We sell small home appliances and want a portable mains box fan for our range, to stand on a table or the floor in dry rooms.
Users have asked for a moving stream of air from a fan that takes up little room.

1. Volume: 100,000 fans a year.
2. Size: at most 410 mm wide, 470 mm high and 160 mm deep, with feet and controls and without the cord. Mass at most 2.6 kg. One hand must be able to carry it.
3. Air: three speeds and off. The outlet must be at least 270 mm across.
4. Sweep: the stream must wander over at least 0.7 m at a distance of 2 m, and repeat every 10 to 20 seconds. The user can stop the sweep while the fan runs.
5. Running time: continuous, or a time set by the user of up to at least 45 minutes, after which the fan switches itself off.
6. Supply: 220 to 240 V, 50 Hz, at most 50 W, without relying on an earth. Plug to BS 1363, with at least 1.5 m of cord outside the fan. A 60 N pull on the cord must not reach the connections.
7. Guarding: no opening toward the blades may admit a 12 mm probe. A 20 N push at the middle of the air inlet must not bring the guard against anything that turns.
8. Touch: a hand must be able to stop any other power-driven part within reach with less than 2 N at its edge, without harm to the drive.
9. Stability: the fan stays upright on a 10 degree slope, whichever way it faces.
10. Cleaning: the front must open for dusting without tools.

## Design

## What the limits decide

The hard limit is the depth. Within 160 mm there must be a guard, blades, a motor, something that steers the air and feet long enough for a 10 degree slope. The sweep sets an angle: 0.35 m to each side at 2 m is atan(0.35/2) = 9.9 degrees. The loads are small: 20 N on the inlet guard, 60 N on the cord, and a hand on whatever moves at the front.

## Steering the air without turning the fan

One way is to swing the whole cabinet. A cabinet 300 mm wide, turned 9.9 degrees, uses 300 × sin 9.9° = 52 mm of the depth for its swing alone. That leaves about 110 mm for the cabinet, which also needs a turntable, and the cord flexes some 300 times an hour. Another way is a row of slats on pivots, but 31 slats need 62 pivots and a link.

I choose a round louver with fixed, inclined slats that revolves as one piece. The stream leaves at a slant and sweeps a cone. The slats lean 12 degrees, which gives 2 × 2 m × tan 12° = 0.85 m if the air follows them fully. A 5 rpm geared synchronous motor repeats the sweep every 12 seconds.

## Two motors on one carrier

The fan motor could hang from the inlet guard. A push on the guard would then move the motor, and the louver would need a second support in front. Instead, one carrier in the front cabinet holds both motors back to back. It is a drum 120 mm across on six hollow arms, moulded in one with the cabinet and the front part of the duct.

Measured from the cabinet's face, the cap stands 15 mm ahead. The louver's slats end 10 mm behind, the louver motor lies from 20 to 38 mm, the fan motor from 41 to 85 mm, and the guard ends at 120 mm. That is 135 mm in all. The louver motor's shaft is 13 mm off its can's centre, so the can sits to one side and the shaft lies on the fan's axis.

## Blades and guards

The impeller is 290 mm across, with five blades 38 mm deep along the axis. Each blade covers 49 degrees, so the five cover 245 of 360 degrees and a two-part mould can open between them. The hub is a cup over the motor, which saves depth. The nearest fixed pieces to the blades are the motor's screw heads, nearly 7 mm ahead. A flat on the shaft drives the hub. The impeller turns clockwise seen from the front, so air drag tightens the right-hand nut behind it.

The rear grille has 90 ribs. At its widest, 167 mm from the axis, the gap is 2π × 167/90 − 2.7 = 9.0 mm. Every sixth rib is a spoke 10 mm deep that runs on to a ring round the middle, because that is where the push comes. Between the louver's slats the gap is 9.75 − 1.5 = 8.25 mm.

## A louver that a hand can stop

A rigid drive would put a hand's full force on the gears. So a spring presses the louver on the flange of an acetal coupling, and the louver slips there. The spring is 1.5 mm stainless wire with three working coils, pressed from 18 to 11 mm, and gives about 31 N. The louver rubs on the flange at a mean radius of 18.5 mm and on the washer at 7.5 mm. With friction of 0.2 to 0.3, the slip torque is 31 N × 26 mm × friction = 0.16 to 0.24 N m. The swirling air needs an estimated 0.05 N m.

The steel washer is keyed to the coupling, so the slipping louver does not turn the spring or unscrew the cap. A push on the rim tilts the louver at about 31 × 20/(160 − 20) = 4.4 N. Pads on the arms stop it after 2 mm, with 4 mm left between slats and arms.

## Controls, cord and wires

The blue panel lies in a pocket above the outlet, with the speed knob on the left, the timer on the right and the louver's rocker between them. The wires run down the top arm, which is a wider channel. A cover closes it, and the fan motor's lugs and a notch in the rear duct hold that cover, so it comes off only with a tool. Two openings of 7.5 × 9 mm in the arm's front, which the mould needs to form the wire lugs, leave the insulated leads in view when the louver is off. One layer of insulation is too little there, so the leads must run through the arm in an insulating sleeve. A toothed bar clamps the cord before it reaches any connection.

Bought parts are the three-speed capacitor motor with thermal fuse, the capacitor, louver motor, speed switch, 60 minute timer, rocker, fused plug on 1.8 m of cord, crimp cap, cable tie, M6 nut, M5 insert and 27 tapping screws.

## What moulding asks of the pieces

At 100,000 a year, every plastic piece is injection moulded in its own colour. The cabinets, in flame-retardant PP with walls near 2 mm, part at a seam 32 mm behind the face. Their openings lie along the axis, so no slides are needed. The grille, louver, impeller and feet are PP. The panel is flame-retardant ABS, and the knobs and cap are ABS. The washer is stamped and the spring coiled.

The grille is fed from its rim at the bottom, which keeps a scar off its middle. One-sided filling needs more pressure, so its roundness must be checked on the first shots.

## Order of assembly

1. Screw the switch and timer into the front cabinet, then fit the panel, knobs and rocker.
2. Screw in the louver motor and capacitor. Lay in the wires and the cover, and screw the fan motor over it.
3. Thread the cord through the rear cabinet, clamp it and make the connections.
4. Fit the impeller and nut.
5. Slide the feet into the rear cabinet and screw it to the front one, which closes the feet's slots. Add the grille.
6. From the front, fit coupling, louver, washer, spring and cap.

## Check against the brief

The model that follows doesn't yet have the leads' sleeve or the changes asked for below. All of them hold up its release.

- **Volume:** met by moulding and stamping throughout.
- **Size:** met, at 370 × 427 × 140 mm of the 410 × 470 × 160 mm allowed. The feet set the depth.
- **Mass:** estimated at 2.1 to 2.3 kg without the changes asked for here; to be weighed with them.
- **Carrying:** a recess in the back, 104 × 26 mm and 28 mm deep, takes the fingers; to be tested for comfort.
- **Air:** met. There are three speeds, and the field of slats is 306 mm across, where 270 mm is asked.
- **Sweep:** period met, at 12 seconds in a range of 10 to 20, with its own switch. The width is 0.85 m by geometry; to be tested.
- **Running time:** met, at up to 60 minutes, over the 45 required, or continuous.
- **Supply:** the motors are rated 40 + 4 = 44 W at 230 V. At 240 V that becomes about 44 × (240/230)² = 48 W, close to the limit of 50 W; to be measured there. The plug is met. The cord is missed: of its 1.8 m, over 0.4 m runs inside the fan, mostly along the duct, so less than 1.4 m is left outside and a longer one must be ordered. Both motors are double insulated; safety without an earth and the 60 N pull are to be tested.
- **Probe:** met with the louver fitted, at 9.0 mm for a 12 mm probe. A child's finger probe still passes. The rear grille must have 96 ribs, which leave 2π × 167/96 − 2.7 = 8.2 mm and should stop that 8.6 mm probe, at some cost in air. The louver's gap is as narrow, but its thin slats can spread, so the probe must be tried on both with a light push.
- **Push on the inlet:** to be tested. The guard should give about 1.8 mm of the 9.6 mm to the shaft's end.
- **Touch:** the louver should stop at up to (0.24 + 0.05)/0.16 = 1.8 N, with the swirling air pushing the same way. On assumed friction that is too near 2 N, so a softer spring must be worked out and tested. The louver motor's supplier must confirm that its gears carry the slip torque. Missed for the cap, which turns with the shaft. A hand that holds it unscrews it or loads the gears. It needs an outer shell that turns freely and grips the cap only when pushed in harder than a resting hand does. That adds a moulding and is to be tested.
- **Stability:** the mass centre is estimated at 205 mm up and 70 mm inside the feet's ends, so the fan tips at atan(70/205) = 19 degrees; to be tested.
- **Cleaning:** the front opens without tools. The cap unscrews by hand and the louver lifts off. The blades are then exposed, so the fan must be unplugged first. A child won't do that, so fixed ribs as close as the louver's slats must be moulded between the carrier's arms. They cost some air, and the blades can then only be brushed through them; to be tested.

Two more trade-offs remain. The hub's boss runs only 3 mm from the motor's end. The louver motor is fed from the fan motor's middle tap, so that it stops with the fan. That tap's voltage changes with the speed, and the two motors must be bought to suit each other.

design.py (build123d, millimetres) builds the pieces and their assembly, and ends with product, the parts list, where each made piece names the folder of its shop programs. Its other words: bodies: what moves as one, the first standing still; joins: how the copies of a body hold; joints: a tree, each at 0 in the pose drawn; holds_by: the pair that keeps a setting, or hand, or load; springs: their two ends; cables: drawn only; order: each copy with the way it comes from, and how far; show: about six seconds of the product at work; comes_out: pulls right out; in_place: wound, tied or threaded where it sits; yearly: how many are made in a year; spec: the ratings, loads, sizes and flows of such a product. Part 1 of 2:

FILE: design.py
"""12-inch box fan with three speeds, a timer and a revolving louver."""

from functools import cache
from math import cos, hypot, radians, tan

from build123d import *


# The fan's frame: x to the right, y up from the axis, z toward the front from the cabinet's face.
AXIS_HEIGHT = 202
FAN = Plane.XZ.shift_origin((0, 0, AXIS_HEIGHT)).location

# Mouldings
WALL, RIB, DRAFT, RIB_DRAFT, PLAY = 2, 1.4, 1, 0.6, 0.2
SLOPE, RIB_SLOPE = tan(radians(DRAFT)), tan(radians(RIB_DRAFT))

# Tapping screws to ISO 7049, ST2.9 and ST3.9, and their seats
SMALL = dict(d=2.9, length=9.5, head=5.5, height=2.4, pilot=2.3, clear=3.3, boss=6)
LONG = dict(SMALL, length=13)
LARGE = dict(d=3.9, length=13, head=7.4, height=3.2, pilot=3.1, clear=4.4, boss=8)

# Cabinet
WIDTH, BOTTOM, TOP, SHOULDER, CORNER_R, EDGE_R = 370, -174, 225, 194.5, 9, 3
DUCT_R, BEAD_R = 163, 3.5
SEAM, BACK, LAP, LAP_PLAY = -32, -85, 2.5, 0.3
THROAT = DUCT_R + SEAM * SLOPE
BOSS_TOP, WELL_D, CORNER_X, CORNER_Y, UPPER_SCREW = -20, 9, 162, (-152, 170), (90, 165)
CABINET_SCREWS = [(side * x, y) for side in (-1, 1) for x, y in [UPPER_SCREW, *[(CORNER_X, y) for y in CORNER_Y]]]
GRIP_SIZE, GRIP_R, GRIP_Y, GRIP_FLOOR = (104, 26), 10, 192, -57  # carrying recess
CORD_D, CORD_HOLE, BUSH_L, BUSH_FLARE = 6.2, (164, -124), 3, 1.5
CLAMP_X, CLAMP_Y, CLAMP_Z, CLAMP_PITCH, CLAMP_W, CLAMP_T = 164, -85, -14, 15, 10, 3
CORD_GAP, SADDLE_PITCH, TOOTH = 5.2, 6, 1
CLAMP_SCREWS = [(CLAMP_X + side * CLAMP_PITCH / 2, CLAMP_Y) for side in (-1, 1)]
CORD_Z = CLAMP_Z + CORD_D / 2
CORD_R = DUCT_R + WALL + CORD_Z * SLOPE + CORD_D / 2  # the cord lies along the duct
GUIDES, GUIDE_W, GUIDE_TOP = (-15, 10, 35, 55, 75), 6, -18  # degrees round the duct

# Motor carrier, and the top arm that carries the wires
CARRIER_R, ARMS, ARM_W, BLEND_R, ARM_EDGE_R = 60, 6, 6.5, 5, 1.5
CHANNEL_W, CHANNEL_ROOT, CHANNEL_FLARE = 14.5, 18.5, 95
CARRIER_Z, ARM_WALL, PAD_Z, PAD_L = -16, 1.6, -12, 12
WINDOW_SIZE, WINDOWS = (7.5, 9), [(0, 85), (0, 130)]
LUG_SIZE, LUG_X = (8, 3), 2.5
COVER_T, COVER_HOLE, COVER_RIB = 1.6, 60, 4

# Control panel
WAVE = [(0, 172), (96, 187.5), (173, 194), (190, 204)]  # its lower edge, from the middle outward
POCKET = -11
GATE_TAB_W, GATE_TAB_END = 8, -5
PANEL_SCREWS = [(-105, 203), (-22, 213), (22, 213), (105, 203)]
CONTROL_Y, KNOB_X, KNOB_D, KNOB_HOLE = 195.5, 53, 22.5, 24.5
DIALS = [(-KNOB_X, CONTROL_Y), (KNOB_X, CONTROL_Y)]
KNOB_H, KNOB_SKIRT, KNOB_COLLAR, KNOB_SHANK, KNOB_CORES = 10, -6, -3.8, -9, (-7, 0.6, 7)
CRUSH_D, CRUSH_ANGLE = 1.2, 35
TICKS, TICK_R, TICK_SIZE, SPEED_POSE = 8, 15.5, (2.5, 0.8), 45
BEZEL, PADDLE = (25.5, 17.5), (18.5, 11)
ROCK, ROCKER_BODY, ROCKER_PIVOT, ROCKER_BACK, ROCKER_TABS = 10, (22, 14.5), -1, -16, [(-4, 0), (4, 0)]
SPINDLE_D, SPINDLE_FLAT, SPINDLE_ROOT, SPINDLE_END = 6, 1.5, -26, 1  # standard 6 mm spindle, 4.5 over its flat
CONTROL_FACE, CONTROL_SEAT, CONTROL_EAR, TAB_L = -14, -22, 2, 6
SWITCH = dict(d=34, back=-32, ears=44, tabs=[(0, 11), (-10, -5), (0, -11), (10, -5)])
TIMER = dict(d=44, back=-40, ears=54, tabs=[(12, -8), (-12, 8)])
CONTROL_SCREWS = [(x + side * unit["ears"] / 2, y) for (x, y), unit in zip(DIALS, (SWITCH, TIMER)) for side in (-1, 1)]

# Louver: slats and cross ribs are S-curves of two arcs each
LOUVER_R, RIM_R, RING_R, RECESS_R, LOUVER_WALL = 160, 153, 51, 45.5, 1.6
SLATS, SLAT_PITCH, SLAT_T, SLAT_BEND, SLAT_POSE = 31, 9.75, 1.5, 380, 21.5
CROSS_RIBS, CROSS_STEP, CROSS_BEND, CROSS_POSE = 5, (-15, 50), 225, 2
LOUVER_FRONT, LOUVER_BACK, LOUVER_SKIRT, LOUVER_SEAT, SLAT_LEAN, LEE_W = 4, -10, -4, -6, 12, 1.6
SLAT_SHIFT = (LOUVER_FRONT - LOUVER_BACK) * tan(radians(SLAT_LEAN))
CAP_R, CAP_LINE = 41.5, (31, 33.5)
CAP_FRONT, CAP_SKIRT = 15, -4

# Louver drive: a 50 mm synchronous motor to the 49TYJ pattern (ears 57 apart, 7 mm flatted shaft 13 off centre), and a slip clutch
SYNC_D, SYNC_X, SYNC_FACE, SYNC_BACK, SYNC_SEAT, SYNC_EAR = 50, 13, -20, -38, -28, 1
SYNC_EARS = [(0, -28.5), (0, 28.5)]
SYNC_SCREWS = [(SYNC_X + x, y) for x, y in SYNC_EARS]
DRIVE_D, DRIVE_FLAT, DRIVE_COLLAR, DRIVE_STEP, CAP_THREAD, CAP_PITCH, DRIVE_END = 7, 2.7, -18, -2.5, 5, 0.8, 10
SPIGOT_D, SPIGOT_FLAT, LEAD_IN, FLANGE_D, FLANGE_FRONT, TRACK_D = 12, 4.7, 1, 40, -11, 33
LOUVER_BORE, DECK_BORE, INSERT_D = SPIGOT_D + 2 * PLAY, SPIGOT_D + 2, CAP_THREAD + 1
WASHER_D, WASHER_T, WASHER_BORE, WASHER_FLAT = 20, 1.5, SPIGOT_D + PLAY, SPIGOT_FLAT + PLAY
SPRING_D, SPRING_WIRE, SPRING_COILS, SPRING_FREE, SPRING_FITTED = 16.5, 1.5, 3, 18, 11
SPRING_FOOT = LOUVER_SEAT + WASHER_T
SPRING_HEAD = SPRING_FOOT + SPRING_FITTED

# Fan motor: 71 x 16 stack, 8 mm flatted shaft with an M6 end; its capacitor
MOTOR_D, MOTOR_FACE, MOTOR_BACK, MOTOR_LUG, STACK = 70, -41, -85, 1.5, (71, 16)
MOTOR_PITCH, WEB_L = 68, 14
MOTOR_SCREWS = [(x * MOTOR_PITCH / 2, y * MOTOR_PITCH / 2) for x in (-1, 1) for y in (-1, 1)]
SHAFT_D, SHAFT_FLAT, SHAFT_FIT, SHAFT_COLLAR, SHAFT_STEP, SHAFT_END = 8, 3.2, 0.05, -88, -97.5, -108
NUT_THREAD, HEX_AF, HEX_H = 6, 10, 5.2  # ISO 4032 M6
NUT_D, NUT_H = 28, 8
CAPACITOR, CAPACITOR_Y, CAPACITOR_SCREW, CAPACITOR_LUG = (32, 11, 20), -42, 21, 1.5

# Impeller
BLADES, TIP_R, BLADE_SPAN, BLADE_POSE, LEAD_R, TRAIL_R = 5, 145, 49, 87, 18, 28
BLADE_LEAD, BLADE_RISE, CAMBER, ROOT_T, TIP_T = -92, 38, 0.3, 3, 1.6
HUB_R, HUB_FRONT, HUB_STEP, HUB_BACK, VENT_R, VENT_D = 48, -50, -92.5, -99, 30, 14
HUB_HOLE, HUB_WEB = NUT_THREAD + PLAY, 1

# Rear grille
GRILLE_RIBS, GRILLE_RIB_W, GRILLE_RINGS, CORNER_RING, PATCH = 90, 2, (89, 137), (150, 158), 32
GRILLE_BACK, GRILLE_R, GRILLE_LEAN, GRILLE_BEND, GRILLE_T = -120, 167, 20, 18, 3
DISC_R, FLANGE_R, CORNER_RING_FRONT = 58, 170, -103
SPOKES, SPOKE_DEPTH, SPOKE_RING = 15, 10, 20
GRILLE_PARTING = 2.4  # the mould's halves meet this far inside the dome
GRILLE_SCREWS = [(x, y) for x in (-124, 124) for y in (-124, 124)]

# Wiring
PLUG_X, PLUG_Y, PLUG_H, PLUG_SLEEVE = 150, 190, 20, 14
SPLICE, SPLICE_Z, SPLICE_D, SPLICE_L = (13, 179), -15, 5, 18
TIE_Z, TIE_W, TIE_POST = -20, 2.5, -24

# Feet: x across, y to the rear from the cabinet's face, z up from the floor
FOOT_X, FOOT_H, TOE_W, TOE_H, FOOT_R = 140, AXIS_HEIGHT + BOTTOM, 60, 14, 3
INSTEP, ANKLE = (-4, 16), 3  # where the toe ends, and where the top begins
TOE, HEEL, HEEL_W, RAIL_L, NECK_W, RAIL_W = -20, 120, 46, 44, 20, 31

ON_BASE = (Align.CENTER, Align.CENTER, Align.MIN)
CUT = Mode.SUBTRACT


def rod(d, start, end, mode=Mode.ADD):
    """A cylinder along z."""
    with Locations((0, 0, (start + end) / 2)):
        Cylinder(d / 2, abs(end - start), mode=mode)


def heading(root, tip):
    """The place of a feature that stands at z = root and points to z = tip."""
    return Location((0, 0, root), (0, 0 if tip > root else 180, 0))


def post(d, root, tip, mode=Mode.ADD, slope=RIB_SLOPE):
    """A drafted boss or well along z, d across at its tip."""
    length = abs(tip - root)
    with Locations(heading(root, tip)):
        Cone(d / 2 + length * slope, d / 2, length, align=ON_BASE, mode=mode)


def cored(d, mouth, floor):
    """A drafted hole along z, d across at its mouth."""
    post(d - 2 * abs(floor - mouth) * RIB_SLOPE, mouth, floor, CUT)


def bosses(places, screw, root, tip, floor=None):
    """Bosses for tapping screws, cored to their root or to a floor."""
    with Locations(*places):
        post(screw["boss"], root, tip)
        cored(screw["pilot"], tip, floor or root)


def block(size, root, tip, corner=0, taper=RIB_DRAFT):
    """A drafted rib or pocket along z, of that size at its root."""
    with BuildPart() as body:
        with BuildSketch() as shape:
            Rectangle(*size)
            if corner:
                fillet(shape.vertices(), corner)
        extrude(amount=abs(tip - root), taper=taper)
    return heading(root, tip) * body.part


def flatted(d, flat, root, tip, taper=0):
    """A shaft or bore along z with a flat on its -y side, of those sizes at its tip."""
    flare = abs(tip - root) * tan(radians(taper))
    with BuildPart() as body:
        with BuildSketch():
            Circle(d / 2 + flare)
            split(bisect_by=Plane.XZ.offset(flat + flare), keep=Keep.BOTTOM)
        extrude(amount=abs(tip - root), taper=taper)
    return heading(root, tip) * body.part


def outline(inset=0):
    """The cabinet's outline at the seam."""
    half = WIDTH / 2
    with BuildSketch() as shape:
        with BuildLine():
            Polyline((-half, SHOULDER), (-half, BOTTOM), (half, BOTTOM), (half, SHOULDER))
            ThreePointArc((half, SHOULDER), (0, TOP), (-half, SHOULDER))
        make_face()
        fillet(shape.vertices(), CORNER_R)
        if inset:
            offset(amount=-inset)
    return shape.sketch


@cache
def tray(face, inset=0):
    """The cabinet's body from the seam to its face or its back."""
    with BuildPart() as body:
        with BuildSketch():
            add(outline(inset))
        extrude(amount=abs(face - SEAM) - inset, taper=DRAFT)
        fillet(body.faces().sort_by(Axis.Z)[-1].edges(), EDGE_R - inset)
    return heading(SEAM, face) * body.part


def pocket(drop, floor):
    """The room above the panel's waved edge, lowered by drop."""
    middle, turn, end, out = (Vector(x, y - drop) for x, y in WAVE)
    with BuildPart() as room:
        with BuildSketch(Plane.XY.offset(floor)):
            with BuildLine():
                dip = ThreePointArc((-turn.X, turn.Y), middle, turn)
                flank = TangentArc(turn, end, tangent=dip % 1)
                tip = Polyline(end, out, (out.X, TOP + 5), (0, TOP + 5))
                mirror([flank, tip], Plane.YZ)
            make_face()
        extrude(amount=2 - floor, dir=(0, -SLOPE, 1))
    return room.part


def channel(end, inset=0):
    """The plan of the top arm, which widens toward the carrier."""
    start, wide, narrow = CARRIER_R - 4, CHANNEL_ROOT / 2 - inset, CHANNEL_W / 2 - inset
    with BuildSketch() as plan:
        Polygon((0, start), (wide, start), (narrow, CHANNEL_FLARE), (narrow, end), (0, end), align=None)
        mirror(about=Plane.YZ)
    return plan.sketch


def lug_pins():
    """The drafted openings that run through the top arm's windows up to its wire lugs"""
    return [Pos(x, y) * block(WINDOW_SIZE, CARRIER_Z, SEAM + ARM_WALL, taper=3) for x, y in WINDOWS]


def gate_window():
    """The opening in the pocket's wall, behind the face, that gives room to the vestige on the panel's gate tab"""
    return Pos(WAVE[0]) * block((GATE_TAB_W + 2 * WALL, 3 * WALL), POCKET - WALL, -WALL, taper=3)


def carrier():
    """The motor carrier on its hollow arms, up to the duct."""
    deck, reach = CARRIER_Z - WALL, THROAT + 1.5
    with BuildPart() as body:
        with BuildSketch(Plane.XY.offset(SEAM)) as plan:
            with PolarLocations(reach / 2, ARMS, 90):
                Rectangle(reach, ARM_W)
            with Locations(Rot(Z=90)):
                Circle(CARRIER_R)
            add(channel(reach))
            fillet([v for v in plan.vertices() if hypot(v.X, v.Y) < CARRIER_R + 1], BLEND_R)
        extrude(amount=CARRIER_Z - SEAM, taper=DRAFT)
        fillet([e for e in body.faces().sort_by(Axis.Z)[-1].edges() if e.center().length < THROAT], ARM_EDGE_R)
        with PolarLocations((CARRIER_R + THROAT) / 2, ARMS, 90):
            add(block((THROAT - CARRIER_R - 2, ARM_W - 2 * ARM_WALL), SEAM, deck, taper=DRAFT), mode=CUT)
        post(2 * (CARRIER_R - WALL), SEAM, deck, CUT)
        rod(DECK_BORE, deck, CARRIER_Z, CUT)
        # Pads stop the louver's rim before its slats can meet the arms
        with PolarLocations(reach - PAD_L / 2, ARMS, 90):
            add(block((PAD_L, WALL), CARRIER_Z, PAD_Z))
        # Two webs tie each motor boss to the carrier's wall
        with PolarLocations(0, 4), Locations(((MOTOR_PITCH + WEB_L) / 2, 0)), GridLocations(1, MOTOR_PITCH, 1, 2):
            add(block((WEB_L, RIB), deck, SEAM + 1))
        bosses(MOTOR_SCREWS, LARGE, deck, MOTOR_FACE, MOTOR_FACE + LARGE["length"])
        with Locations(*MOTOR_SCREWS):
            cored(LARGE["clear"], CARRIER_Z, MOTOR_FACE + LARGE["length"] + WALL)
        bosses(SYNC_SCREWS + [(CAPACITOR_SCREW, CAPACITOR_Y)], SMALL, deck, SYNC_SEAT)
    return body.part


def make_front_cabinet():
    crest = DUCT_R + BEAD_R
    deck = CARRIER_Z - WALL
    floor = POCKET - WALL
    with BuildPart() as room:
        add(tray(0, WALL))
        add(pocket(WALL, floor), mode=CUT)
    with BuildPart() as cabinet:
        add(tray(0))
        add(pocket(0, POCKET), mode=CUT)
        add(room.part, mode=CUT)
        add(gate_window(), mode=CUT)
        with BuildSketch(Plane.XY.offset(SEAM)):
            add(outline((WALL - LAP_PLAY) / 2))
        extrude(amount=LAP + PLAY, mode=CUT)
        # Bead and duct
        rod(2 * (crest + BEAD_R - WALL), -WALL, 0, CUT)
        with BuildSketch(Plane.XZ):
            with BuildLine():
                Polyline((DUCT_R, 0), (THROAT, SEAM), (THROAT + WALL, SEAM), (DUCT_R + WALL, 0))
                ThreePointArc((DUCT_R + WALL, 0), (crest, BEAD_R - WALL), (crest + BEAD_R - WALL, 0))
                Line((crest + BEAD_R - WALL, 0), (crest + BEAD_R, 0))
                ThreePointArc((crest + BEAD_R, 0), (crest, BEAD_R), (DUCT_R, 0))
            make_face()
        revolve()
        add(carrier())
        # The top arm is open at both ends for the wires, which are tucked under a lug behind each window
        with BuildSketch(Plane.XY.offset(SEAM)):
            add(channel(THROAT + 4, ARM_WALL))
        extrude(amount=deck - SEAM, taper=DRAFT, mode=CUT)
        with Locations(*[(side * LUG_X, y) for side, (_, y) in zip((1, -1), WINDOWS)]):
            add(block(LUG_SIZE, deck, SEAM))
        add(lug_pins(), mode=CUT)
        # Seats for the controls
        bosses(CONTROL_SCREWS, SMALL, floor, CONTROL_SEAT)
        with BuildSketch(Plane.XY.offset(floor)):
            with Locations(*DIALS):
                Circle(SPINDLE_D / 2 + 1)
            with Locations(*PANEL_SCREWS):
                Circle(SMALL["clear"] / 2)
            with Locations((0, CONTROL_Y)):
                Ellipse(BEZEL[0] / 2, BEZEL[1] / 2)
        extrude(amount=WALL, mode=CUT)
        # Post to which the neutral splice is tied
        with Locations(SPLICE), Locations((SPLICE_D, 0)):
            post(SPLICE_D - PLAY, floor, TIE_POST)
            cored(SMALL["pilot"], TIE_POST, floor)
        # The two saddles of the cord clamp, and ribs that wedge the cord against the duct
        with Locations((CLAMP_X, CLAMP_Y)), GridLocations(1, SADDLE_PITCH, 1, 2):
            add(block((CLAMP_PITCH - 2, RIB), -WALL, CLAMP_Z + CORD_GAP))
        bosses(CLAMP_SCREWS, SMALL, -WALL, CLAMP_Z)
        with Locations(*[Rot(Z=angle) for angle in GUIDES]), Locations((CORD_R + (CORD_D + GUIDE_W) / 2 - 2 * PLAY, 0)):
            add(block((GUIDE_W, RIB), -WALL, GUIDE_TOP))
        # Bosses for the rear cabinet, tied to the side walls
        tie = WIDTH / 2 - WALL - CORNER_X
        with Locations(*[(side * (CORNER_X + tie / 2), y) for side in (-1, 1) for y in CORNER_Y]):
            add(block((tie + 1, RIB), -WALL, BOSS_TOP / 2))
        bosses(CABINET_SCREWS, LARGE, -WALL, BOSS_TOP)
    return cabinet.part


def cover_notch():
    """The notch in the rear duct that holds the wire cover's tip down"""
    return Pos(0, DUCT_R) * block((CHANNEL_W + 2 * PLAY, 4 * WALL), SEAM, SEAM - COVER_T, taper=3)


def make_rear_cabinet():
    mouth = THROAT + (SEAM - BACK) * SLOPE
    floor = BACK + WALL
    with BuildPart() as cabinet:
        add(tray(BACK))
        add(tray(BACK, WALL), mode=CUT)
        with BuildSketch(Plane.XY.offset(SEAM)):
            add(outline((WALL + LAP_PLAY) / 2))
            add(outline(WALL), mode=CUT)
        extrude(amount=LAP)
        # Duct
        with Locations((0, 0, BACK)):
            Cone(mouth + WALL, THROAT + WALL, SEAM - BACK, align=ON_BASE)
            Cone(mouth, THROAT, SEAM - BACK, align=ON_BASE, mode=CUT)
        add(cover_notch(), mode=CUT)
        # Carrying recess
        with Locations((0, GRIP_Y)):
            add(block([size + 2 * WALL for size in GRIP_SIZE], BACK, GRIP_FLOOR + WALL, GRIP_R + WALL, 2 * DRAFT))
            add(block(GRIP_SIZE, BACK, GRIP_FLOOR, GRIP_R, 2 * DRAFT), mode=CUT)
        with Locations(*CABINET_SCREWS):
            post(WELL_D + 2 * ARM_WALL, floor, BOSS_TOP, slope=SLOPE)
            post(WELL_D, BACK, BOSS_TOP - WALL, CUT, SLOPE)
            rod(LARGE["clear"], BOSS_TOP - WALL, BOSS_TOP, CUT)
        with Locations(*GRILLE_SCREWS):
            post(LARGE["boss"], floor, floor + LARGE["length"] - 1)
            cored(LARGE["pilot"], BACK, BACK + LARGE["length"] - 1)
        # Flared cord bush
        with Locations(CORD_HOLE):
            post(CORD_D + 5, floor, floor + BUSH_L)
            post(CORD_D + 0.8, floor + BUSH_L, BACK + BUSH_FLARE, CUT)
            post(CORD_D + 0.8, BACK, BACK + BUSH_FLARE, CUT, slope=1)
        # Slots for the feet
        with Locations((-FOOT_X, BOTTOM + WALL), (FOOT_X, BOTTOM + WALL)):
            add(block((NECK_W + 2 * PLAY + 1, 4 * WALL), SEAM + LAP, SEAM - RAIL_L - 2 * PLAY), mode=CUT)
    return cabinet.part


def cage(inset):
    """Half the section of the rear grille's dome: rounded outside, bevelled inside."""
    lean = radians(GRILLE_LEAN)
    rim, back = GRILLE_R - inset / cos(lean), GRILLE_BACK + inset
    with BuildSketch() as shape:
        Polygon((0, back), (rim - (BACK - back) * tan(lean), back), (rim, BACK), (0, BACK), align=None)
        corner = shape.vertices().group_by(Axis.Y)[0].sort_by(Axis.X)[-1]
        chamfer(corner, (GRILLE_BEND - inset) / 2) if inset else fillet(corner, GRILLE_BEND)
    return shape.sketch

def make_rear_grille():
    depth = BACK - GRILLE_BACK
    with BuildPart() as rib:
        with BuildSketch(Plane.XZ):
            add(cage(0))
            add(cage(GRILLE_T), mode=CUT)
            split(bisect_by=Plane.YZ.offset(DISC_R - 1))
        extrude(amount=GRILLE_RIB_W, both=True)
        add(block((3 * GRILLE_R, GRILLE_RIB_W + 2 * depth * RIB_SLOPE), BACK, GRILLE_BACK - 1), mode=Mode.INTERSECT)
    # Every sixth rib is a deep spoke that runs on across the disc to a ring round the nut
    spoke_root, spoke_edge = GRILLE_BACK + WALL, GRILLE_BACK + SPOKE_DEPTH
    with BuildPart() as spoke:
        with BuildSketch(Plane.XZ):
            add(cage(WALL))
            split(bisect_by=Plane.YZ.offset(SPOKE_RING))
        extrude(amount=GRILLE_RIB_W, both=True)
        add(block((3 * GRILLE_R, GRILLE_RIB_W - 0.1), spoke_root, spoke_edge), mode=Mode.INTERSECT)
    with BuildPart() as flange:
        with BuildSketch(Plane.XY.offset(BACK)):
            Circle(FLANGE_R)
            with Locations(*GRILLE_SCREWS):
                Circle(8)
                Circle(LARGE["clear"] / 2, mode=CUT)
        extrude(amount=-WALL)
        with BuildSketch(Plane.XZ):
            add(cage(GRILLE_PARTING))
        revolve(mode=CUT)
    skin = cage(0.8) - cage(GRILLE_T + 0.3)
    inner, outer = CORNER_RING
    with BuildPart() as grille:
        with BuildSketch(Plane.XZ):
            with Locations(*[(r, GRILLE_BACK + GRILLE_T) for r in GRILLE_RINGS]):
                Trapezoid(3.5, 2 * GRILLE_T, 87, rotation=180)
            Polygon((inner + 0.3, GRILLE_BACK), (outer - 0.4, GRILLE_BACK), (outer, CORNER_RING_FRONT), (inner, CORNER_RING_FRONT), align=None)
            add(skin, mode=Mode.INTERSECT)
        revolve()
        rod(2 * DISC_R, GRILLE_BACK, GRILLE_BACK + GRILLE_PARTING)
        post(2 * SPOKE_RING + GRILLE_RIB_W, spoke_root, spoke_edge)
        cored(2 * SPOKE_RING - GRILLE_RIB_W, spoke_edge, GRILLE_BACK + GRILLE_PARTING)
        # Closed patch at the bottom, for the rating label
        with BuildSketch(Plane.XZ.rotated((0, 0, -90 - PATCH / 2))):
            add(skin)
            split(bisect_by=Plane.YZ.offset(inner + 2))
        revolve(revolution_arc=PATCH)
        add(flange.part)
        with PolarLocations(0, GRILLE_RIBS, 90):
            add(rib.part)
        with PolarLocations(0, SPOKES, 90):
            add(spoke.part)
    return grille.part


def make_control_panel():
    with BuildPart() as panel:
        add(tray(0))
        add(tray(0, WALL), mode=CUT)
        add(pocket(-PLAY, POCKET), mode=Mode.INTERSECT)
        # Gate tab behind the lower edge
        with Locations(WAVE[0]), Locations((0, RIB / 2)):
            add(block((GATE_TAB_W, RIB), -WALL, GATE_TAB_END))
        bosses(PANEL_SCREWS, SMALL, -WALL, POCKET)
        with Locations(*DIALS):
            post(KNOB_HOLE + 2 * RIB, -WALL, KNOB_COLLAR)
            post(KNOB_HOLE, KNOB_COLLAR, 0, CUT, SLOPE)
        with BuildSketch():
            with Locations((0, CONTROL_Y)):
                Ellipse(ROCKER_BODY[0] / 2 + 0.1, ROCKER_BODY[1] / 2 + 0.1)
        extrude(amount=-WALL, mode=CUT)
        with BuildSketch():
            with Locations(*DIALS), PolarLocations(TICK_R, TICKS):
                Rectangle(*TICK_SIZE)
        extrude(amount=-0.3, mode=CUT)
    return panel.part


def scoops(wall=0):
    """The hollows on both sides of a knob's grip bar, which narrows to its pointer."""
    with BuildPart() as body:
        with BuildSketch(Plane.XZ.rotated((0, 0, 2.2))):
            with BuildLine():
                flank = Line((1.5 - wall / 2, KNOB_H + 1), (2 - wall / 2, 6 - wall))
                cove = TangentArc(flank @ 1, (5 - wall / 2, 2.6 - wall), tangent=flank % 1)
                Polyline(cove @ 1, (KNOB_D, 0.2 - wall), (KNOB_D, KNOB_H + 1), flank @ 0)
            make_face()
        extrude(amount=KNOB_D, both=True)
        mirror(about=Plane.YZ)
    return body.part


def make_knob():
    with BuildPart() as room:
        post(KNOB_D - 3.6, KNOB_SKIRT, SPINDLE_END + 1, slope=SLOPE)
        add(scoops(1.6), mode=CUT)
    with BuildPart() as knob:
        post(KNOB_D - 0.5, KNOB_SKIRT, KNOB_H, slope=SLOPE)
        fillet(knob.edges().sort_by(Axis.Z)[-1], 3)
        add(scoops(), mode=CUT)
        add(room.part, mode=CUT)
        post(SPINDLE_D + 3.4, SPINDLE_END + 1, KNOB_SHANK)
        # The bore turns the spindle by its flat, and three tapered crush ribs grip it; blades core out the bar
        add(flatted(SPINDLE_D + PLAY / 2, SPINDLE_FLAT + PLAY / 4, KNOB_SHANK, SPINDLE_END, RIB_DRAFT), mode=CUT)
        on_round = [Vector((SPINDLE_D + CRUSH_D) / 2, 0).rotate(Axis.Z, angle) for angle in (CRUSH_ANGLE, 180 - CRUSH_ANGLE)]
        with Locations(*on_round, (0, -SPINDLE_FLAT - CRUSH_D / 2)):
            post(CRUSH_D, SPINDLE_END, KNOB_SHANK)
        with Locations(*[(0, y) for y in KNOB_CORES]):
            add(block((RIB, 3.6), SPINDLE_END, KNOB_H - 3, taper=DRAFT), mode=CUT)
    return knob.part


def waved(section, bend, sweep):
    """Sections in the xz plane, carried along an S-curve through the origin."""
    halves = [[revolve(face, Axis((side * bend, 0, 0), (0, 0, -1)), sweep, mode=Mode.PRIVATE) for side in (1, -1)] for face in section.faces()]
    return Part([(upper + lower).solid() for upper, lower in halves])


def strip(front, back):
    """A section through the louver's depth: from and to at its front, and at its back."""
    Polygon((back[0], LOUVER_BACK), (back[1], LOUVER_BACK), (front[1], LOUVER_FRONT), (front[0], LOUVER_FRONT), align=None)


def slat_row(front, back):
    """That section along every slat."""
    with BuildSketch(Plane.XZ) as row:
        with GridLocations(SLAT_PITCH, 1, SLATS, 1):
            strip(front, back)
    return Rot(Z=SLAT_POSE) * waved(row.sketch, SLAT_BEND, 30)


@cache
def lee():
    """The wedges behind the inclined slats, which the mould's core forms."""
    return slat_row((0, LEE_W), (-SLAT_SHIFT, LEE_W + 1))


def ties(front, back):
    """Cross ribs and the linings of rim and hub ring, grown by so much at their front and back."""
    half = LOUVER_WALL / 2
    with BuildSketch(Plane.XZ) as section:
        strip((-half - front, half + front), (-half - back, half + back))
    cross_rib = Rot(Z=90 + CROSS_POSE) * waved(section.sketch, CROSS_BEND, 50).mirror(Plane.YZ)
    with BuildPart() as frame:
        with Locations(*[Vector(CROSS_STEP) * (k - CROSS_RIBS // 2) for k in range(CROSS_RIBS)]):
            add(cross_rib)
        add(slat_field(), mode=Mode.INTERSECT)
        with BuildSketch(Plane.XZ):
            strip((RIM_R - front, RIM_R + 1), (RIM_R - back, RIM_R + 1))
            strip((RING_R - 1, RING_R + front), (RING_R - 1, RING_R + back))
        revolve()
    return frame.part


def slat_field():
    """The ring that the slats fill."""
    with BuildPart() as field:
        rod(2 * RIM_R + 1, LOUVER_BACK, LOUVER_FRONT)
        rod(2 * RING_R - 1, LOUVER_BACK, LOUVER_FRONT, CUT)
    return field.part


def make_louver():
    lean, under, floor = (LOUVER_FRONT - LOUVER_BACK) * RIB_SLOPE, LOUVER_FRONT - WALL, LOUVER_BACK + WALL
    rim, ring, bore, half = RIM_R + 0.7, RING_R - 0.7, LOUVER_BORE / 2, SLAT_T / 2
    slats = slat_row((-half, half), (-half - SLAT_SHIFT, half - SLAT_SHIFT)) & slat_field()
    # In the slats' lee the ties are drafted the other way
    pads = ties(2 * lean + PLAY, lean + PLAY) & lee()
    with BuildPart() as louver:
        add(ties(0, lean))
        with BuildSketch(Plane.XZ) as rings:
            # Channel rim
            Polygon((rim, LOUVER_FRONT), (rim, LOUVER_BACK), (RIM_R + LOUVER_WALL - lean, LOUVER_BACK), (RIM_R + LOUVER_WALL, under),
                    (LOUVER_R - LOUVER_WALL, under), (LOUVER_R - LOUVER_WALL + lean, LOUVER_SKIRT), (LOUVER_R + lean, LOUVER_SKIRT),
                    (LOUVER_R, LOUVER_FRONT), align=None)
            # Hub ring, recess and bearing collar
            Polygon((ring, LOUVER_FRONT), (ring, LOUVER_BACK), (RING_R - RIB + lean, LOUVER_BACK), (RING_R - RIB, under),
                    (RECESS_R + RIB, under), (RECESS_R + RIB - lean, LOUVER_BACK), (bore + LEAD_IN, LOUVER_BACK),
                    (bore, LOUVER_BACK + LEAD_IN), (bore, LOUVER_SEAT), (bore + 2.5, LOUVER_SEAT), (bore + 3, floor),
                    (RECESS_R - lean, floor), (RECESS_R, LOUVER_FRONT), align=None)
            fillet([v for v in rings.vertices().group_by(Axis.Y)[-1] if not RECESS_R + 1 < v.X < LOUVER_R - 1], 1)
        revolve()
        add([slats, pads])
    return louver.part


def make_louver_cap():
    inner, outer = CAP_LINE
    brow = CAP_FRONT - 1
    shoulder = brow - (CAP_R - outer)
    with BuildPart() as cap:
        with BuildSketch(Plane.XZ):
            with BuildLine():
                TangentArc((0, CAP_FRONT), (inner, brow), tangent=(1, 0))
                SagittaArc((inner, brow), (outer, brow), -0.5)
                TangentArc((outer, brow), (CAP_R - PLAY, shoulder), tangent=(1, -0.02))
                Polyline((CAP_R - PLAY, shoulder), (CAP_R, CAP_SKIRT), (CAP_R - WALL, CAP_SKIRT), (CAP_R - PLAY - WALL, shoulder))
                TangentArc((outer, brow - WALL), (CAP_R - PLAY - WALL, shoulder), tangent=(1, -0.02))
                TangentArc((0, CAP_FRONT - WALL), (outer, brow - WALL), tangent=(1, 0))
                Line((0, CAP_FRONT - WALL), (0, CAP_FRONT))
            make_face()
        revolve()
        # Ribs seat the spring
        with PolarLocations(0, 3, angular_range=180):
            add(block((SPRING_D + 3, RIB), brow, SPRING_HEAD))
        # Boss for the heat-set insert
        post(INSERT_D + CAP_THREAD, brow, 0)
        cored(INSERT_D, 0, CAP_FRONT - WALL)
    return cap.part


def make_coupling():
    with BuildPart() as coupling:
        # The louver bears only on the raised track at the flange's edge
        rod(FLANGE_D, FLANGE_FRONT - WALL, LOUVER_BACK)
        post(TRACK_D, LOUVER_BACK, FLANGE_FRONT, CUT, slope=0.5)
        # The spigot's flat keys the washer
        add(flatted(SPIGOT_D - PLAY, SPIGOT_FLAT, FLANGE_FRONT, 0, RIB_DRAFT))
        chamfer(coupling.faces().sort_by(Axis.Z)[-1].edges(), LEAD_IN)
        post(SPIGOT_D - PLAY, FLANGE_FRONT - WALL, DRIVE_COLLAR)
        # Only the thread passes the front end, so the coupling goes on one way
        add(flatted(DRIVE_D + SHAFT_FIT, DRIVE_FLAT + SHAFT_FIT / 2, DRIVE_COLLAR, -WALL, RIB_DRAFT), mode=CUT)
        rod(CAP_THREAD + PLAY, -WALL, 0, CUT)
    return coupling.part


def make_clutch_washer():
    """Keyed to the coupling, it keeps the slipping louver's drag off the spring and the cap"""
    with BuildPart() as washer:
        rod(WASHER_D, 0, WASHER_T)
        add(flatted(WASHER_BORE, WASHER_FLAT, 0, WASHER_T), mode=CUT)
    return washer.part


def make_clutch_spring():
    with BuildPart() as spring:
        rod(SPRING_D, 0, SPRING_FITTED)
        rod(SPRING_D - 2 * SPRING_WIRE, 0, SPRING_FITTED, CUT)
    return spring.part


def blade_stations():
    """Angle and z of the blade's mid-line, from before its leading edge to past its trailing edge."""
    shares = (-0.04, 0.23, 0.5, 0.77, 1.04)
    return [((s - 0.5) * BLADE_SPAN, BLADE_LEAD + BLADE_RISE * s * (1 - CAMBER + CAMBER * s)) for s in shares]


@cache
def behind_blades():
    """What lies behind the blades' mid-surfaces, as far out as a mould's block."""
    near, far, deep = HUB_R - 8, 2 * TIP_R, HUB_BACK - 1
    with BuildPart() as hump:
        for angle, z in blade_stations():
            with BuildSketch(Plane.XZ.rotated((0, 0, angle))):
                Polygon((near, deep), (far, deep), (far, z), (near, z), align=None)
        loft()
        with BuildSketch(Plane.YZ.rotated((0, 0, angle)).offset(near)):
            Polygon((0, deep), (6, deep), (0, z), align=None)
        extrude(amount=far - near)
    return [Rot(Z=BLADE_POSE + k * 360 / BLADES) * hump.part for k in range(BLADES)]


def make_impeller():
    root, tip = HUB_R - 4, TIP_R + 2
    with BuildPart() as blade:
        for angle, z in blade_stations():
            with BuildSketch(Plane.XZ.rotated((0, 0, angle))):
                Polygon((root, z - ROOT_T / 2), (tip, z - TIP_T / 2), (tip, z + TIP_T / 2), (root, z + ROOT_T / 2), align=None)
        loft()
        with BuildSketch(Plane.XY.offset(HUB_BACK)) as plan:
            with BuildLine():
                arc = CenterArc((0, 0), TIP_R, -BLADE_SPAN / 2, BLADE_SPAN)
                Polyline(arc @ 1, (0, 0), arc @ 0)
            make_face()
            fillet(plan.vertices().sort_by(Axis.Y)[0], LEAD_R)
            fillet(plan.vertices().sort_by(Axis.Y)[-1], TRAIL_R)
            Circle(HUB_R - 1.4, mode=CUT)
        extrude(amount=HUB_FRONT - HUB_BACK, mode=Mode.INTERSECT)
    # Ahead of the blades the hub is drafted the other way
    with BuildPart() as band:
        post(2 * HUB_R + 1, HUB_STEP, HUB_FRONT)
        rod(2 * HUB_R - WALL, HUB_STEP, HUB_FRONT, CUT)
        add(behind_blades(), mode=CUT)
    with BuildPart() as impeller:
        with BuildSketch(Plane.XZ.rotated((0, 0, BLADE_POSE))) as cup:
            Polygon((0, HUB_BACK), (HUB_R - 0.5, HUB_BACK), (HUB_R, HUB_FRONT), (HUB_R - WALL, HUB_FRONT),
                    (HUB_R - 0.5 - WALL, HUB_BACK + WALL), (0, HUB_BACK + WALL), align=None)
            fillet(cup.vertices().group_by(Axis.Y)[0].sort_by(Axis.X)[-1], 3)
        revolve()
        add(band.part)
        with PolarLocations(0, BLADES, BLADE_POSE):
            add(blade.part)
        with PolarLocations(HUB_R / 2 + 1, BLADES, BLADE_POSE):
            add(block((HUB_R - 5, RIB), HUB_BACK + 1.5, HUB_BACK + 7))
        # Vents let air pass the motor's end inside the hub
        with PolarLocations(VENT_R, BLADES, BLADE_POSE + 180 / BLADES):
            cored(VENT_D, HUB_BACK + WALL, HUB_BACK)
        post(SHAFT_D + 5, HUB_BACK + WALL, SHAFT_COLLAR)
        # The bore has no draft, so that it centres the impeller on the shaft
        add(flatted(SHAFT_D + SHAFT_FIT, SHAFT_FLAT + SHAFT_FIT / 2, SHAFT_COLLAR, HUB_BACK + HUB_WEB), mode=CUT)
        rod(HUB_HOLE, HUB_BACK, HUB_BACK + HUB_WEB, CUT)
        post(SHAFT_D - 2, SHAFT_COLLAR, SHAFT_COLLAR - 1.5, CUT, slope=1)
    return impeller.part


def make_impeller_nut():
    """A winged grip with a steel nut pressed in"""
    with BuildPart() as nut:
        rod(NUT_D, 0, WALL)
        post(HEX_AF + 5, WALL, NUT_H)
        with PolarLocations(0, 2, angular_range=180):
            add(block((NUT_D - 2, 2.5), WALL, NUT_H - 0.5, 0.8))
        with BuildSketch(Plane.XY.offset(NUT_H)):
            RegularPolygon(HEX_AF / 2, 6, major_radius=False)
        extrude(amount=-HEX_H, taper=RIB_DRAFT, mode=CUT)
        rod(NUT_THREAD + 0.6, 0, NUT_H, CUT)
    return nut.part


def make_wire_cover():
    """A dish that closes the carrier, held under the fan motor's lugs, and a strip that closes the top arm"""
    plate = MOTOR_FACE + COVER_T
    with BuildPart() as cover:
        with BuildSketch(Plane.XY.offset(SEAM)):
            add(channel(DUCT_R + 3))
        extrude(amount=-COVER_T)
        with Locations((0, (CARRIER_R + DUCT_R - 4) / 2)):
            add(block((RIB, DUCT_R - CARRIER_R - 2), SEAM - COVER_T, SEAM - COVER_T - COVER_RIB))
        post(2 * CARRIER_R, SEAM, MOTOR_FACE, slope=SLOPE)
        post(2 * (CARRIER_R - COVER_T), SEAM, plate, CUT, SLOPE)
        # The motor's leads come through the middle, and its four bosses locate the dish
        rod(COVER_HOLE, plate, MOTOR_FACE, CUT)
        with Locations(*MOTOR_SCREWS):
            rod(LARGE["boss"] + 2 * PLAY, plate, MOTOR_FACE, CUT)
    return cover.part


def make_cord_clamp():
    with BuildPart() as clamp:
        with BuildSketch():
            SlotCenterToCenter(CLAMP_PITCH, CLAMP_W)
            with GridLocations(CLAMP_PITCH, 1, 2, 1):
                Circle(SMALL["clear"] / 2, mode=CUT)
        extrude(amount=CLAMP_T)
        # The tooth bends the cord down between the saddles
        add(block((CLAMP_PITCH - SMALL["boss"] - 1, WALL), 0, -TOOTH, taper=15))
    return clamp.part


def deck_plane():
    """The foot's top under the rear cabinet, which rises with the cabinet's draft."""
    return Plane((0, -SEAM, FOOT_H), x_dir=(1, 0, 0), z_dir=(0, -SLOPE, 1))


def rail_windows():
    """The drafted openings that run through a foot's top up to its rail's flanges."""
    width = (RAIL_W - NECK_W) / 2 + 2
    window = block((width, RAIL_L + 2), -2 * WALL, WALL + PLAY, taper=3)
    return [deck_plane() * Pos(side * (NECK_W + width - 0.6) / 2, RAIL_L / 2 + PLAY) * window for side in (-1, 1)]


def make_foot():
    rear = -BACK - ANKLE
    with BuildPart() as foot:
        with BuildSketch(Plane.YZ) as side:
            Polygon((TOE - 1, 0), (HEEL + 1, 0), (HEEL + 1, TOE_H), (-BACK - INSTEP[0], INSTEP[1]), (rear, FOOT_H + (rear + SEAM) * SLOPE),
                    (-SEAM, FOOT_H), (ANKLE, FOOT_H), INSTEP, (TOE - 1, TOE_H), align=None)
            fillet(side.vertices().filter_by_position(Axis.Y, TOE_H + 1, 2 * FOOT_H), 5)
        extrude(amount=TOE_W, both=True)
        with BuildSketch() as plan:
            Polygon((-TOE_W / 2, TOE), (TOE_W / 2, TOE), (HEEL_W / 2, HEEL), (-HEEL_W / 2, HEEL), align=None)
            fillet(plan.vertices(), FOOT_R + 2)
        extrude(amount=FOOT_H + 5, taper=DRAFT, mode=Mode.INTERSECT)
        toe_edge = foot.edges().filter_by(Axis.X).filter_by_position(Axis.Z, 1, TOE_H + 1).sort_by(Axis.Y)[0]
        fillet(toe_edge, FOOT_R)
        offset(amount=-WALL, openings=foot.faces().sort_by(Axis.Z)[0])
        # Hollow T-rail
        with Locations(deck_plane()), Locations((0, RAIL_L / 2 + PLAY)):
            add(block((RAIL_W, RAIL_L), 0, 2 * WALL + PLAY, taper=2))
            add(block((NECK_W - 2 * WALL, RAIL_L - 2 * WALL), -WALL - 1, WALL + PLAY, taper=2), mode=CUT)
        add(rail_windows(), mode=CUT)
    return foot.part


def ears(places, screw, seat, thickness):
    """Mounting ears of a bought unit, from its middle to each screw."""
    with BuildSketch(Plane.XY.offset(seat)) as plate:
        for place in places:
            SlotCenterPoint((0, 0), place, screw["head"] + 2.5)
        with Locations(*places):
            Circle(screw["clear"] / 2, mode=CUT)
    extrude(plate.sketch, amount=-thickness)


def tabs(places, back):
    """4.8 mm solder tags on the back of a bought unit."""
    with Locations(*[(x, y, back - TAB_L / 2) for x, y in places]):
        Box(0.8, 4.8, TAB_L)


def make_fan_motor():
    with BuildPart() as motor:
        rod(MOTOR_D, MOTOR_BACK + 3, MOTOR_FACE)
        fillet(motor.edges().sort_by(Axis.Z)[0], 6)
        rod(24, MOTOR_BACK, MOTOR_BACK + 3)
        with BuildSketch(Plane.XY.offset(MOTOR_FACE - 12)):
            RectangleRounded(STACK[0], STACK[0], 23)
        extrude(amount=-STACK[1])
        with PolarLocations(21, 6):
            rod(8, MOTOR_BACK, MOTOR_BACK + 6, CUT)
        ears(MOTOR_SCREWS, LARGE, MOTOR_FACE, MOTOR_LUG)
        rod(SHAFT_D + 0.06, MOTOR_BACK, MOTOR_FACE - 4, CUT)
    return motor.part


def make_fan_shaft():
    with BuildPart() as shaft:
        rod(SHAFT_D, SHAFT_COLLAR, MOTOR_FACE - 4.2)
        rod(SHAFT_D + 5, SHAFT_COLLAR, MOTOR_BACK - 0.2)
        add(flatted(SHAFT_D, SHAFT_FLAT, SHAFT_STEP, SHAFT_COLLAR))
        rod(NUT_THREAD, SHAFT_END, SHAFT_STEP)
    return shaft.part


def make_louver_motor():
    with BuildPart() as motor:
        rod(SYNC_D, SYNC_BACK, SYNC_FACE)
        fillet(motor.edges().filter_by(GeomType.CIRCLE), 1.5)
        ears(SYNC_EARS, SMALL, SYNC_SEAT, SYNC_EAR)
        with Locations((-SYNC_X, 0)):
            rod(DRIVE_D + 0.06, SYNC_BACK + 3, SYNC_FACE, CUT)
    return motor.part


def make_louver_shaft():
    with BuildPart() as shaft:
        rod(DRIVE_D, SYNC_BACK + 3.2, DRIVE_COLLAR)
        rod(DRIVE_D + 3, SYNC_FACE + 0.2, DRIVE_COLLAR)
        add(flatted(DRIVE_D, DRIVE_FLAT, DRIVE_COLLAR, DRIVE_STEP))
        rod(CAP_THREAD, DRIVE_STEP, DRIVE_END)
    return shaft.part

def make_capacitor():
    with BuildPart() as capacitor:
        with Locations((0, 0, SYNC_SEAT - 1)):
            Box(*CAPACITOR)
        fillet(capacitor.edges().filter_by(Axis.Z), 1)
        ears([(CAPACITOR_SCREW, 0)], SMALL, SYNC_SEAT, CAPACITOR_LUG)
    return capacitor.part


def make_control(unit):
    """The case of the speed switch or of the timer."""
    with BuildPart() as case:
        rod(unit["d"], unit["back"], CONTROL_FACE)
        ears([(side * unit["ears"] / 2, 0) for side in (-1, 1)], SMALL, CONTROL_SEAT, CONTROL_EAR)
        tabs(unit["tabs"], unit["back"])
        rod(SPINDLE_D + 0.1, SPINDLE_ROOT, CONTROL_FACE, CUT)
    return case.part


def make_spindle():
    with BuildPart() as spindle:
        rod(SPINDLE_D, SPINDLE_ROOT, POCKET)
        add(flatted(SPINDLE_D, SPINDLE_FLAT, POCKET, SPINDLE_END))
    return spindle.part


def make_rocker_switch():
    half = ROCKER_BODY[0] / 2
    with BuildPart() as switch:
        with BuildSketch():
            Ellipse(BEZEL[0] / 2, BEZEL[1] / 2)
        extrude(amount=1.8)
        fillet(switch.edges().sort_by(Axis.Z)[-1], 1.2)
        with BuildSketch():
            Ellipse(half, ROCKER_BODY[1] / 2)
        extrude(amount=ROCKER_BACK)
        with BuildSketch(Plane.XZ):
            Polygon((half - 0.5, -8), (half + 0.6, -WALL - 0.6), (half + 0.6, -WALL), (half - 0.5, -WALL), align=None)
            mirror(about=Plane.YZ)
        extrude(amount=1.5, both=True)
        with BuildSketch(Plane.XY.offset(-9)):
            Ellipse(PADDLE[0] / 2 + 0.7, PADDLE[1] / 2 + 0.4)
        extrude(amount=12, mode=CUT)
        with Locations((0, 0, ROCKER_PIVOT)):
            Cylinder(1.05, PADDLE[1] + 2.4, rotation=(90, 0, 0), mode=CUT)
        tabs(ROCKER_TABS, ROCKER_BACK)
    return switch.part


def make_rocker_paddle():
    with BuildPart() as paddle:
        with BuildSketch(Plane.XY.offset(-2)):
            Ellipse(PADDLE[0] / 2, PADDLE[1] / 2)
        extrude(amount=8, taper=5)
        with Locations((0, 0, 44)):
            Cylinder(40, PADDLE[1], rotation=(90, 0, 0), mode=CUT)
        Cylinder(1, PADDLE[1] + 2.2, rotation=(90, 0, 0))
    return paddle.part


def make_plug():
    pin_row, pitch = 13, 22.2
    with BuildPart() as plug:
        with BuildSketch(Plane.XY.offset(-PLUG_H / 2)) as plan:
            Polygon((-25, 0), (25, 0), (25, 26), (10, 49), (-10, 49), (-25, 26), align=None)
            fillet(plan.vertices(), 6)
        extrude(amount=PLUG_H)
        with BuildSketch(Plane.XZ):
            Circle(CORD_D / 2 + 2)
        extrude(amount=PLUG_SLEEVE)
        with Locations((-pitch / 2, pin_row, PLUG_H / 2), (pitch / 2, pin_row, PLUG_H / 2)):
            Box(6.35, 4, 17.7, align=ON_BASE)
        # The third pin only opens the socket's shutters
        with Locations((0, pin_row + pitch, PLUG_H / 2)):
            Box(4, 8, 22.7, align=ON_BASE)
    return plug.part


def make_crimp_cap():
    with BuildPart() as cap:
        rod(SPLICE_D, 0, SPLICE_L)
        rod(SPLICE_D + 3, SPLICE_L - 8, SPLICE_L)
        rod(SPLICE_D + 1, SPLICE_L - 6, SPLICE_L, CUT)
    return cap.part


def make_cable_tie():
    with BuildPart() as tie:
        with BuildSketch():
            SlotCenterToCenter(SPLICE_D, SPLICE_D + 2)
            with Locations((0, SPLICE_D / 2 + 2)):
                Rectangle(4, 4)
            SlotCenterToCenter(SPLICE_D, SPLICE_D, mode=CUT)
        extrude(amount=TIE_W / 2, both=True)
    return tie.part


def make_cap_insert():
    with BuildPart() as insert:
        rod(INSERT_D, -DRIVE_END, 0)
        rod(CAP_THREAD, -DRIVE_END, 0, CUT)
    return insert.part


def make_hex_nut():
    with BuildPart() as nut:
        with BuildSketch():
            RegularPolygon(HEX_AF / 2, 6, major_radius=False)
            Circle(NUT_THREAD / 2, mode=CUT)
        extrude(amount=HEX_H)
    return nut.part


def make_screw(size):
    point = 0.8 * size["d"]
    with BuildPart() as screw:
        rod(size["head"], 0, size["height"])
        fillet(screw.edges().sort_by(Axis.Z)[-1], size["height"] / 2)
        rod(size["d"], point - size["length"], 0)
        with Locations((0, 0, -size["length"])):
            Cone(size["d"] / 10, size["d"] / 2, point, align=ON_BASE)
    return screw.part


def from_rear(places, z):
    """Places of pieces that go in from the rear, with their seats at z."""
    return [FAN * Location((x, y, z), (180, 0, 0)) for x, y in places]


if __name__ == "__main__":
    small, large, foot, knob, spindle = make_screw(SMALL), make_screw(LARGE), make_foot(), make_knob(), make_spindle()
    speed_dial, timer_dial = (FAN * Pos(x, y) for x, y in DIALS)
    rocker = FAN * Pos(0, CONTROL_Y)
    assembly = Compound(children=[
        FAN * make_front_cabinet(),  # Front cabinet
        FAN * make_rear_cabinet(),  # Rear cabinet
        FAN * make_rear_grille(),  # Rear grille
        FAN * make_control_panel(),  # Control panel
        *[Pos(side * FOOT_X, 0) * foot for side in (-1, 1)],  # Foot
        FAN * make_impeller(),  # Impeller
        from_rear([(0, 0)], HUB_BACK)[0] * make_impeller_nut(),  # Impeller nut
        from_rear([(0, 0)], HUB_BACK - NUT_H + HEX_H)[0] * make_hex_nut(),  # Hex nut
        FAN * make_louver(),  # Louver
        FAN * make_louver_cap(),  # Louver cap
        from_rear([(0, 0)], 0)[0] * make_cap_insert(),  # Cap insert
        FAN * make_coupling(),  # Coupling
        FAN * Pos(Z=LOUVER_SEAT) * make_clutch_washer(),  # Clutch washer
        FAN * Pos(Z=SPRING_FOOT) * make_clutch_spring(),  # Clutch spring
        speed_dial * Rot(Z=SPEED_POSE) * knob,  # Knob-1
        timer_dial * knob,  # Knob-2
        FAN * make_wire_cover(),  # Wire cover
        from_rear([(CLAMP_X, CLAMP_Y)], CLAMP_Z)[0] * make_cord_clamp(),  # Cord clamp
        FAN * make_fan_motor(),  # Fan motor
        FAN * make_fan_shaft(),  # Fan motor shaft
        FAN * Pos(SYNC_X, 0) * make_louver_motor(),  # Louver motor
        FAN * make_louver_shaft(),  # Louver motor shaft
        FAN * Pos(0, CAPACITOR_Y) * make_capacitor(),  # Capacitor
        speed_dial * make_control(SWITCH),  # Speed switch
        speed_dial * Rot(Z=SPEED_POSE) * spindle,  # Speed switch spindle
        timer_dial * make_control(TIMER),  # Timer
        timer_dial * spindle,  # Timer spindle
        rocker * make_rocker_switch(),  # Rocker switch
        rocker * Location((0, 0, ROCKER_PIVOT), (0, -ROCK, 0)) * make_rocker_paddle(),  # Rocker paddle
        *[place * small for place in from_rear(PANEL_SCREWS, POCKET - WALL)],  # Panel screw
        *[place * small for place in from_rear(CONTROL_SCREWS, CONTROL_SEAT - CONTROL_EAR)],  # Control screw
        *[place * small for place in from_rear(SYNC_SCREWS, SYNC_SEAT - SYNC_EAR)],  # Louver motor screw
        from_rear([(CAPACITOR_SCREW, CAPACITOR_Y)], SYNC_SEAT - CAPACITOR_LUG)[0] * small,  # Capacitor screw
        *[place * make_screw(LONG) for place in from_rear(CLAMP_SCREWS, CLAMP_Z - CLAMP_T)],  # Clamp screw
        *[place * large for place in from_rear(MOTOR_SCREWS, MOTOR_FACE - MOTOR_LUG)],  # Motor screw
        *[place * large for place in from_rear(CABINET_SCREWS, BOSS_TOP - WALL)],  # Cabinet screw
        *[place * large for place in from_rear(GRILLE_SCREWS, BACK - WALL)],  # Grille screw
        from_rear([SPLICE], SPLICE_Z)[0] * make_crimp_cap(),  # Crimp cap
        FAN * Pos(*SPLICE, TIE_Z) * Pos(SPLICE_D / 2, 0) * make_cable_tie(),  # Cable tie
        Pos(PLUG_X, PLUG_Y, PLUG_H / 2) * make_plug(),  # Plug
    ])


def world(x, y, z):
    """A point of the fan's frame in the product's frame."""
    return [x, -z, y + AXIS_HEIGHT]


def cable(colour, *points, d=1.6):
    """A wire through points of the fan's frame."""
    path = [Vector(world(*point)) for point in points]
    ways = [(path[min(k + 1, len(path) - 1)] - path[max(k - 1, 0)]).normalized() for k in range(len(path))]
    return {"d": d, "finish": f"{colour} plastic", "through": [["frame", list(p), list(way)] for p, way in zip(path, ways)]}


def terminal(dial, unit, k):
    """A wire's last two points, at a tab of the switch or the timer."""
    x, y, _ = Vector(dial) + Vector(unit["tabs"][k])
    return [(x, y, unit["back"] - TAB_L - 4), (x, y, unit["back"] - TAB_L)]


def up_the_arm(x, z):
    """A wire's lane in the top arm."""
    return [(x, y, z) for y in (CARRIER_R - 8, CARRIER_R + 5, DUCT_R - 10, DUCT_R + 4)]


def from_motor(x, y):
    """A lead's first two points, out of the fan motor's front shield and through the wire cover's dish."""
    return [(x, y, MOTOR_FACE), (x, y, MOTOR_FACE + 5)]


def along_duct(angle):
    """A point of the mains cord behind its guides."""
    return tuple(Vector(CORD_R, 0, CORD_Z).rotate(Axis.Z, angle))


def copies(name, count):
    return [f"{name}-{k + 1}" for k in range(count)]


def put(names, side, travel):
    return {"put": [names] if isinstance(names, str) else names, "from": side, "travel": travel}


def moulded(folder, material, finish):
    return {"folder": folder, "material": material, "finish": finish}


FRONT, REAR, CENTRE = [0, -1, 0], [0, 1, 0], world(0, 0, 0)
WHITE, BLUE = "#f2f2f2 plastic", "#86bfe9 plastic"
SPEED_DIAL, TIMER_DIAL = DIALS
SHEATH_END = along_duct(GUIDES[-1] + 3)
SYNC_LEADS = (SYNC_X - 15, 20)
ROCKER_ENDS = [[(x, CONTROL_Y, ROCKER_BACK - TAB_L - 6), (x, CONTROL_Y, ROCKER_BACK - TAB_L)] for x, _ in ROCKER_TABS]
SPLICE_END = [(*SPLICE, SPLICE_Z - SPLICE_L - 5), (*SPLICE, SPLICE_Z - SPLICE_L + 6)]
FAN_MOTOR = "capacitor fan motor 71 x 16, 230 V 40 W 1280 rpm, 3 speeds, class II, with thermal fuse 125 C"
LOUVER_MOTOR = "synchronous gear motor 50 mm, 230 V 4 W 5 rpm, class II"
SPEED_SWITCH = "rotary switch 0-1-2-3, 8 detents, 250 V 2 A"
CLOCKWORK = "clockwork timer switch 60 min with continuous position, 250 V 2 A"
ROCKER = "oval snap-in rocker switch, 250 V 3 A"
SMALL_SCREW, LONG_SCREW, LARGE_SCREW = ({"bought": f"TAPPING {size['d']}x{size['length']}"} for size in (SMALL, LONG, LARGE))

product = {
    "name": "Box fan with revolving louver",
    "yearly": 100000,
    "pieces": {
        "Front cabinet": moulded("front_cabinet", "PP V0", WHITE),
        "Rear cabinet": moulded("rear_cabinet", "PP V0", WHITE),
        "Rear grille": moulded("rear_grille", "PP", WHITE),
        "Control panel": moulded("control_panel", "ABS V0", BLUE),
        "Foot": moulded("foot", "PP", WHITE),
        "Impeller": moulded("impeller", "PP", "#3f7fa6 plastic"),
        "Impeller nut": moulded("impeller_nut", "PP", WHITE),
        "Louver": moulded("louver", "PP", BLUE),
        "Louver cap": moulded("louver_cap", "ABS", BLUE),
        "Coupling": moulded("coupling", "acetal (POM)", WHITE),
        "Knob": moulded("knob", "ABS", BLUE),
        "Wire cover": moulded("wire_cover", "PP V0", WHITE),
        "Cord clamp": moulded("cord_clamp", "PA6-GF30", WHITE),
        "Clutch spring": {"folder": "clutch_spring", "material": "stainless steel 304", "finish": "stainless steel"},
        "Clutch washer": {"folder": "clutch_washer", "material": "galvanised steel DX51D", "finish": "zinc steel"},
        "Cap insert": {"bought": f"INSERT M{CAP_THREAD}x{DRIVE_END}"},
        "Hex nut": {"bought": f"ISO4032 M{NUT_THREAD}"},
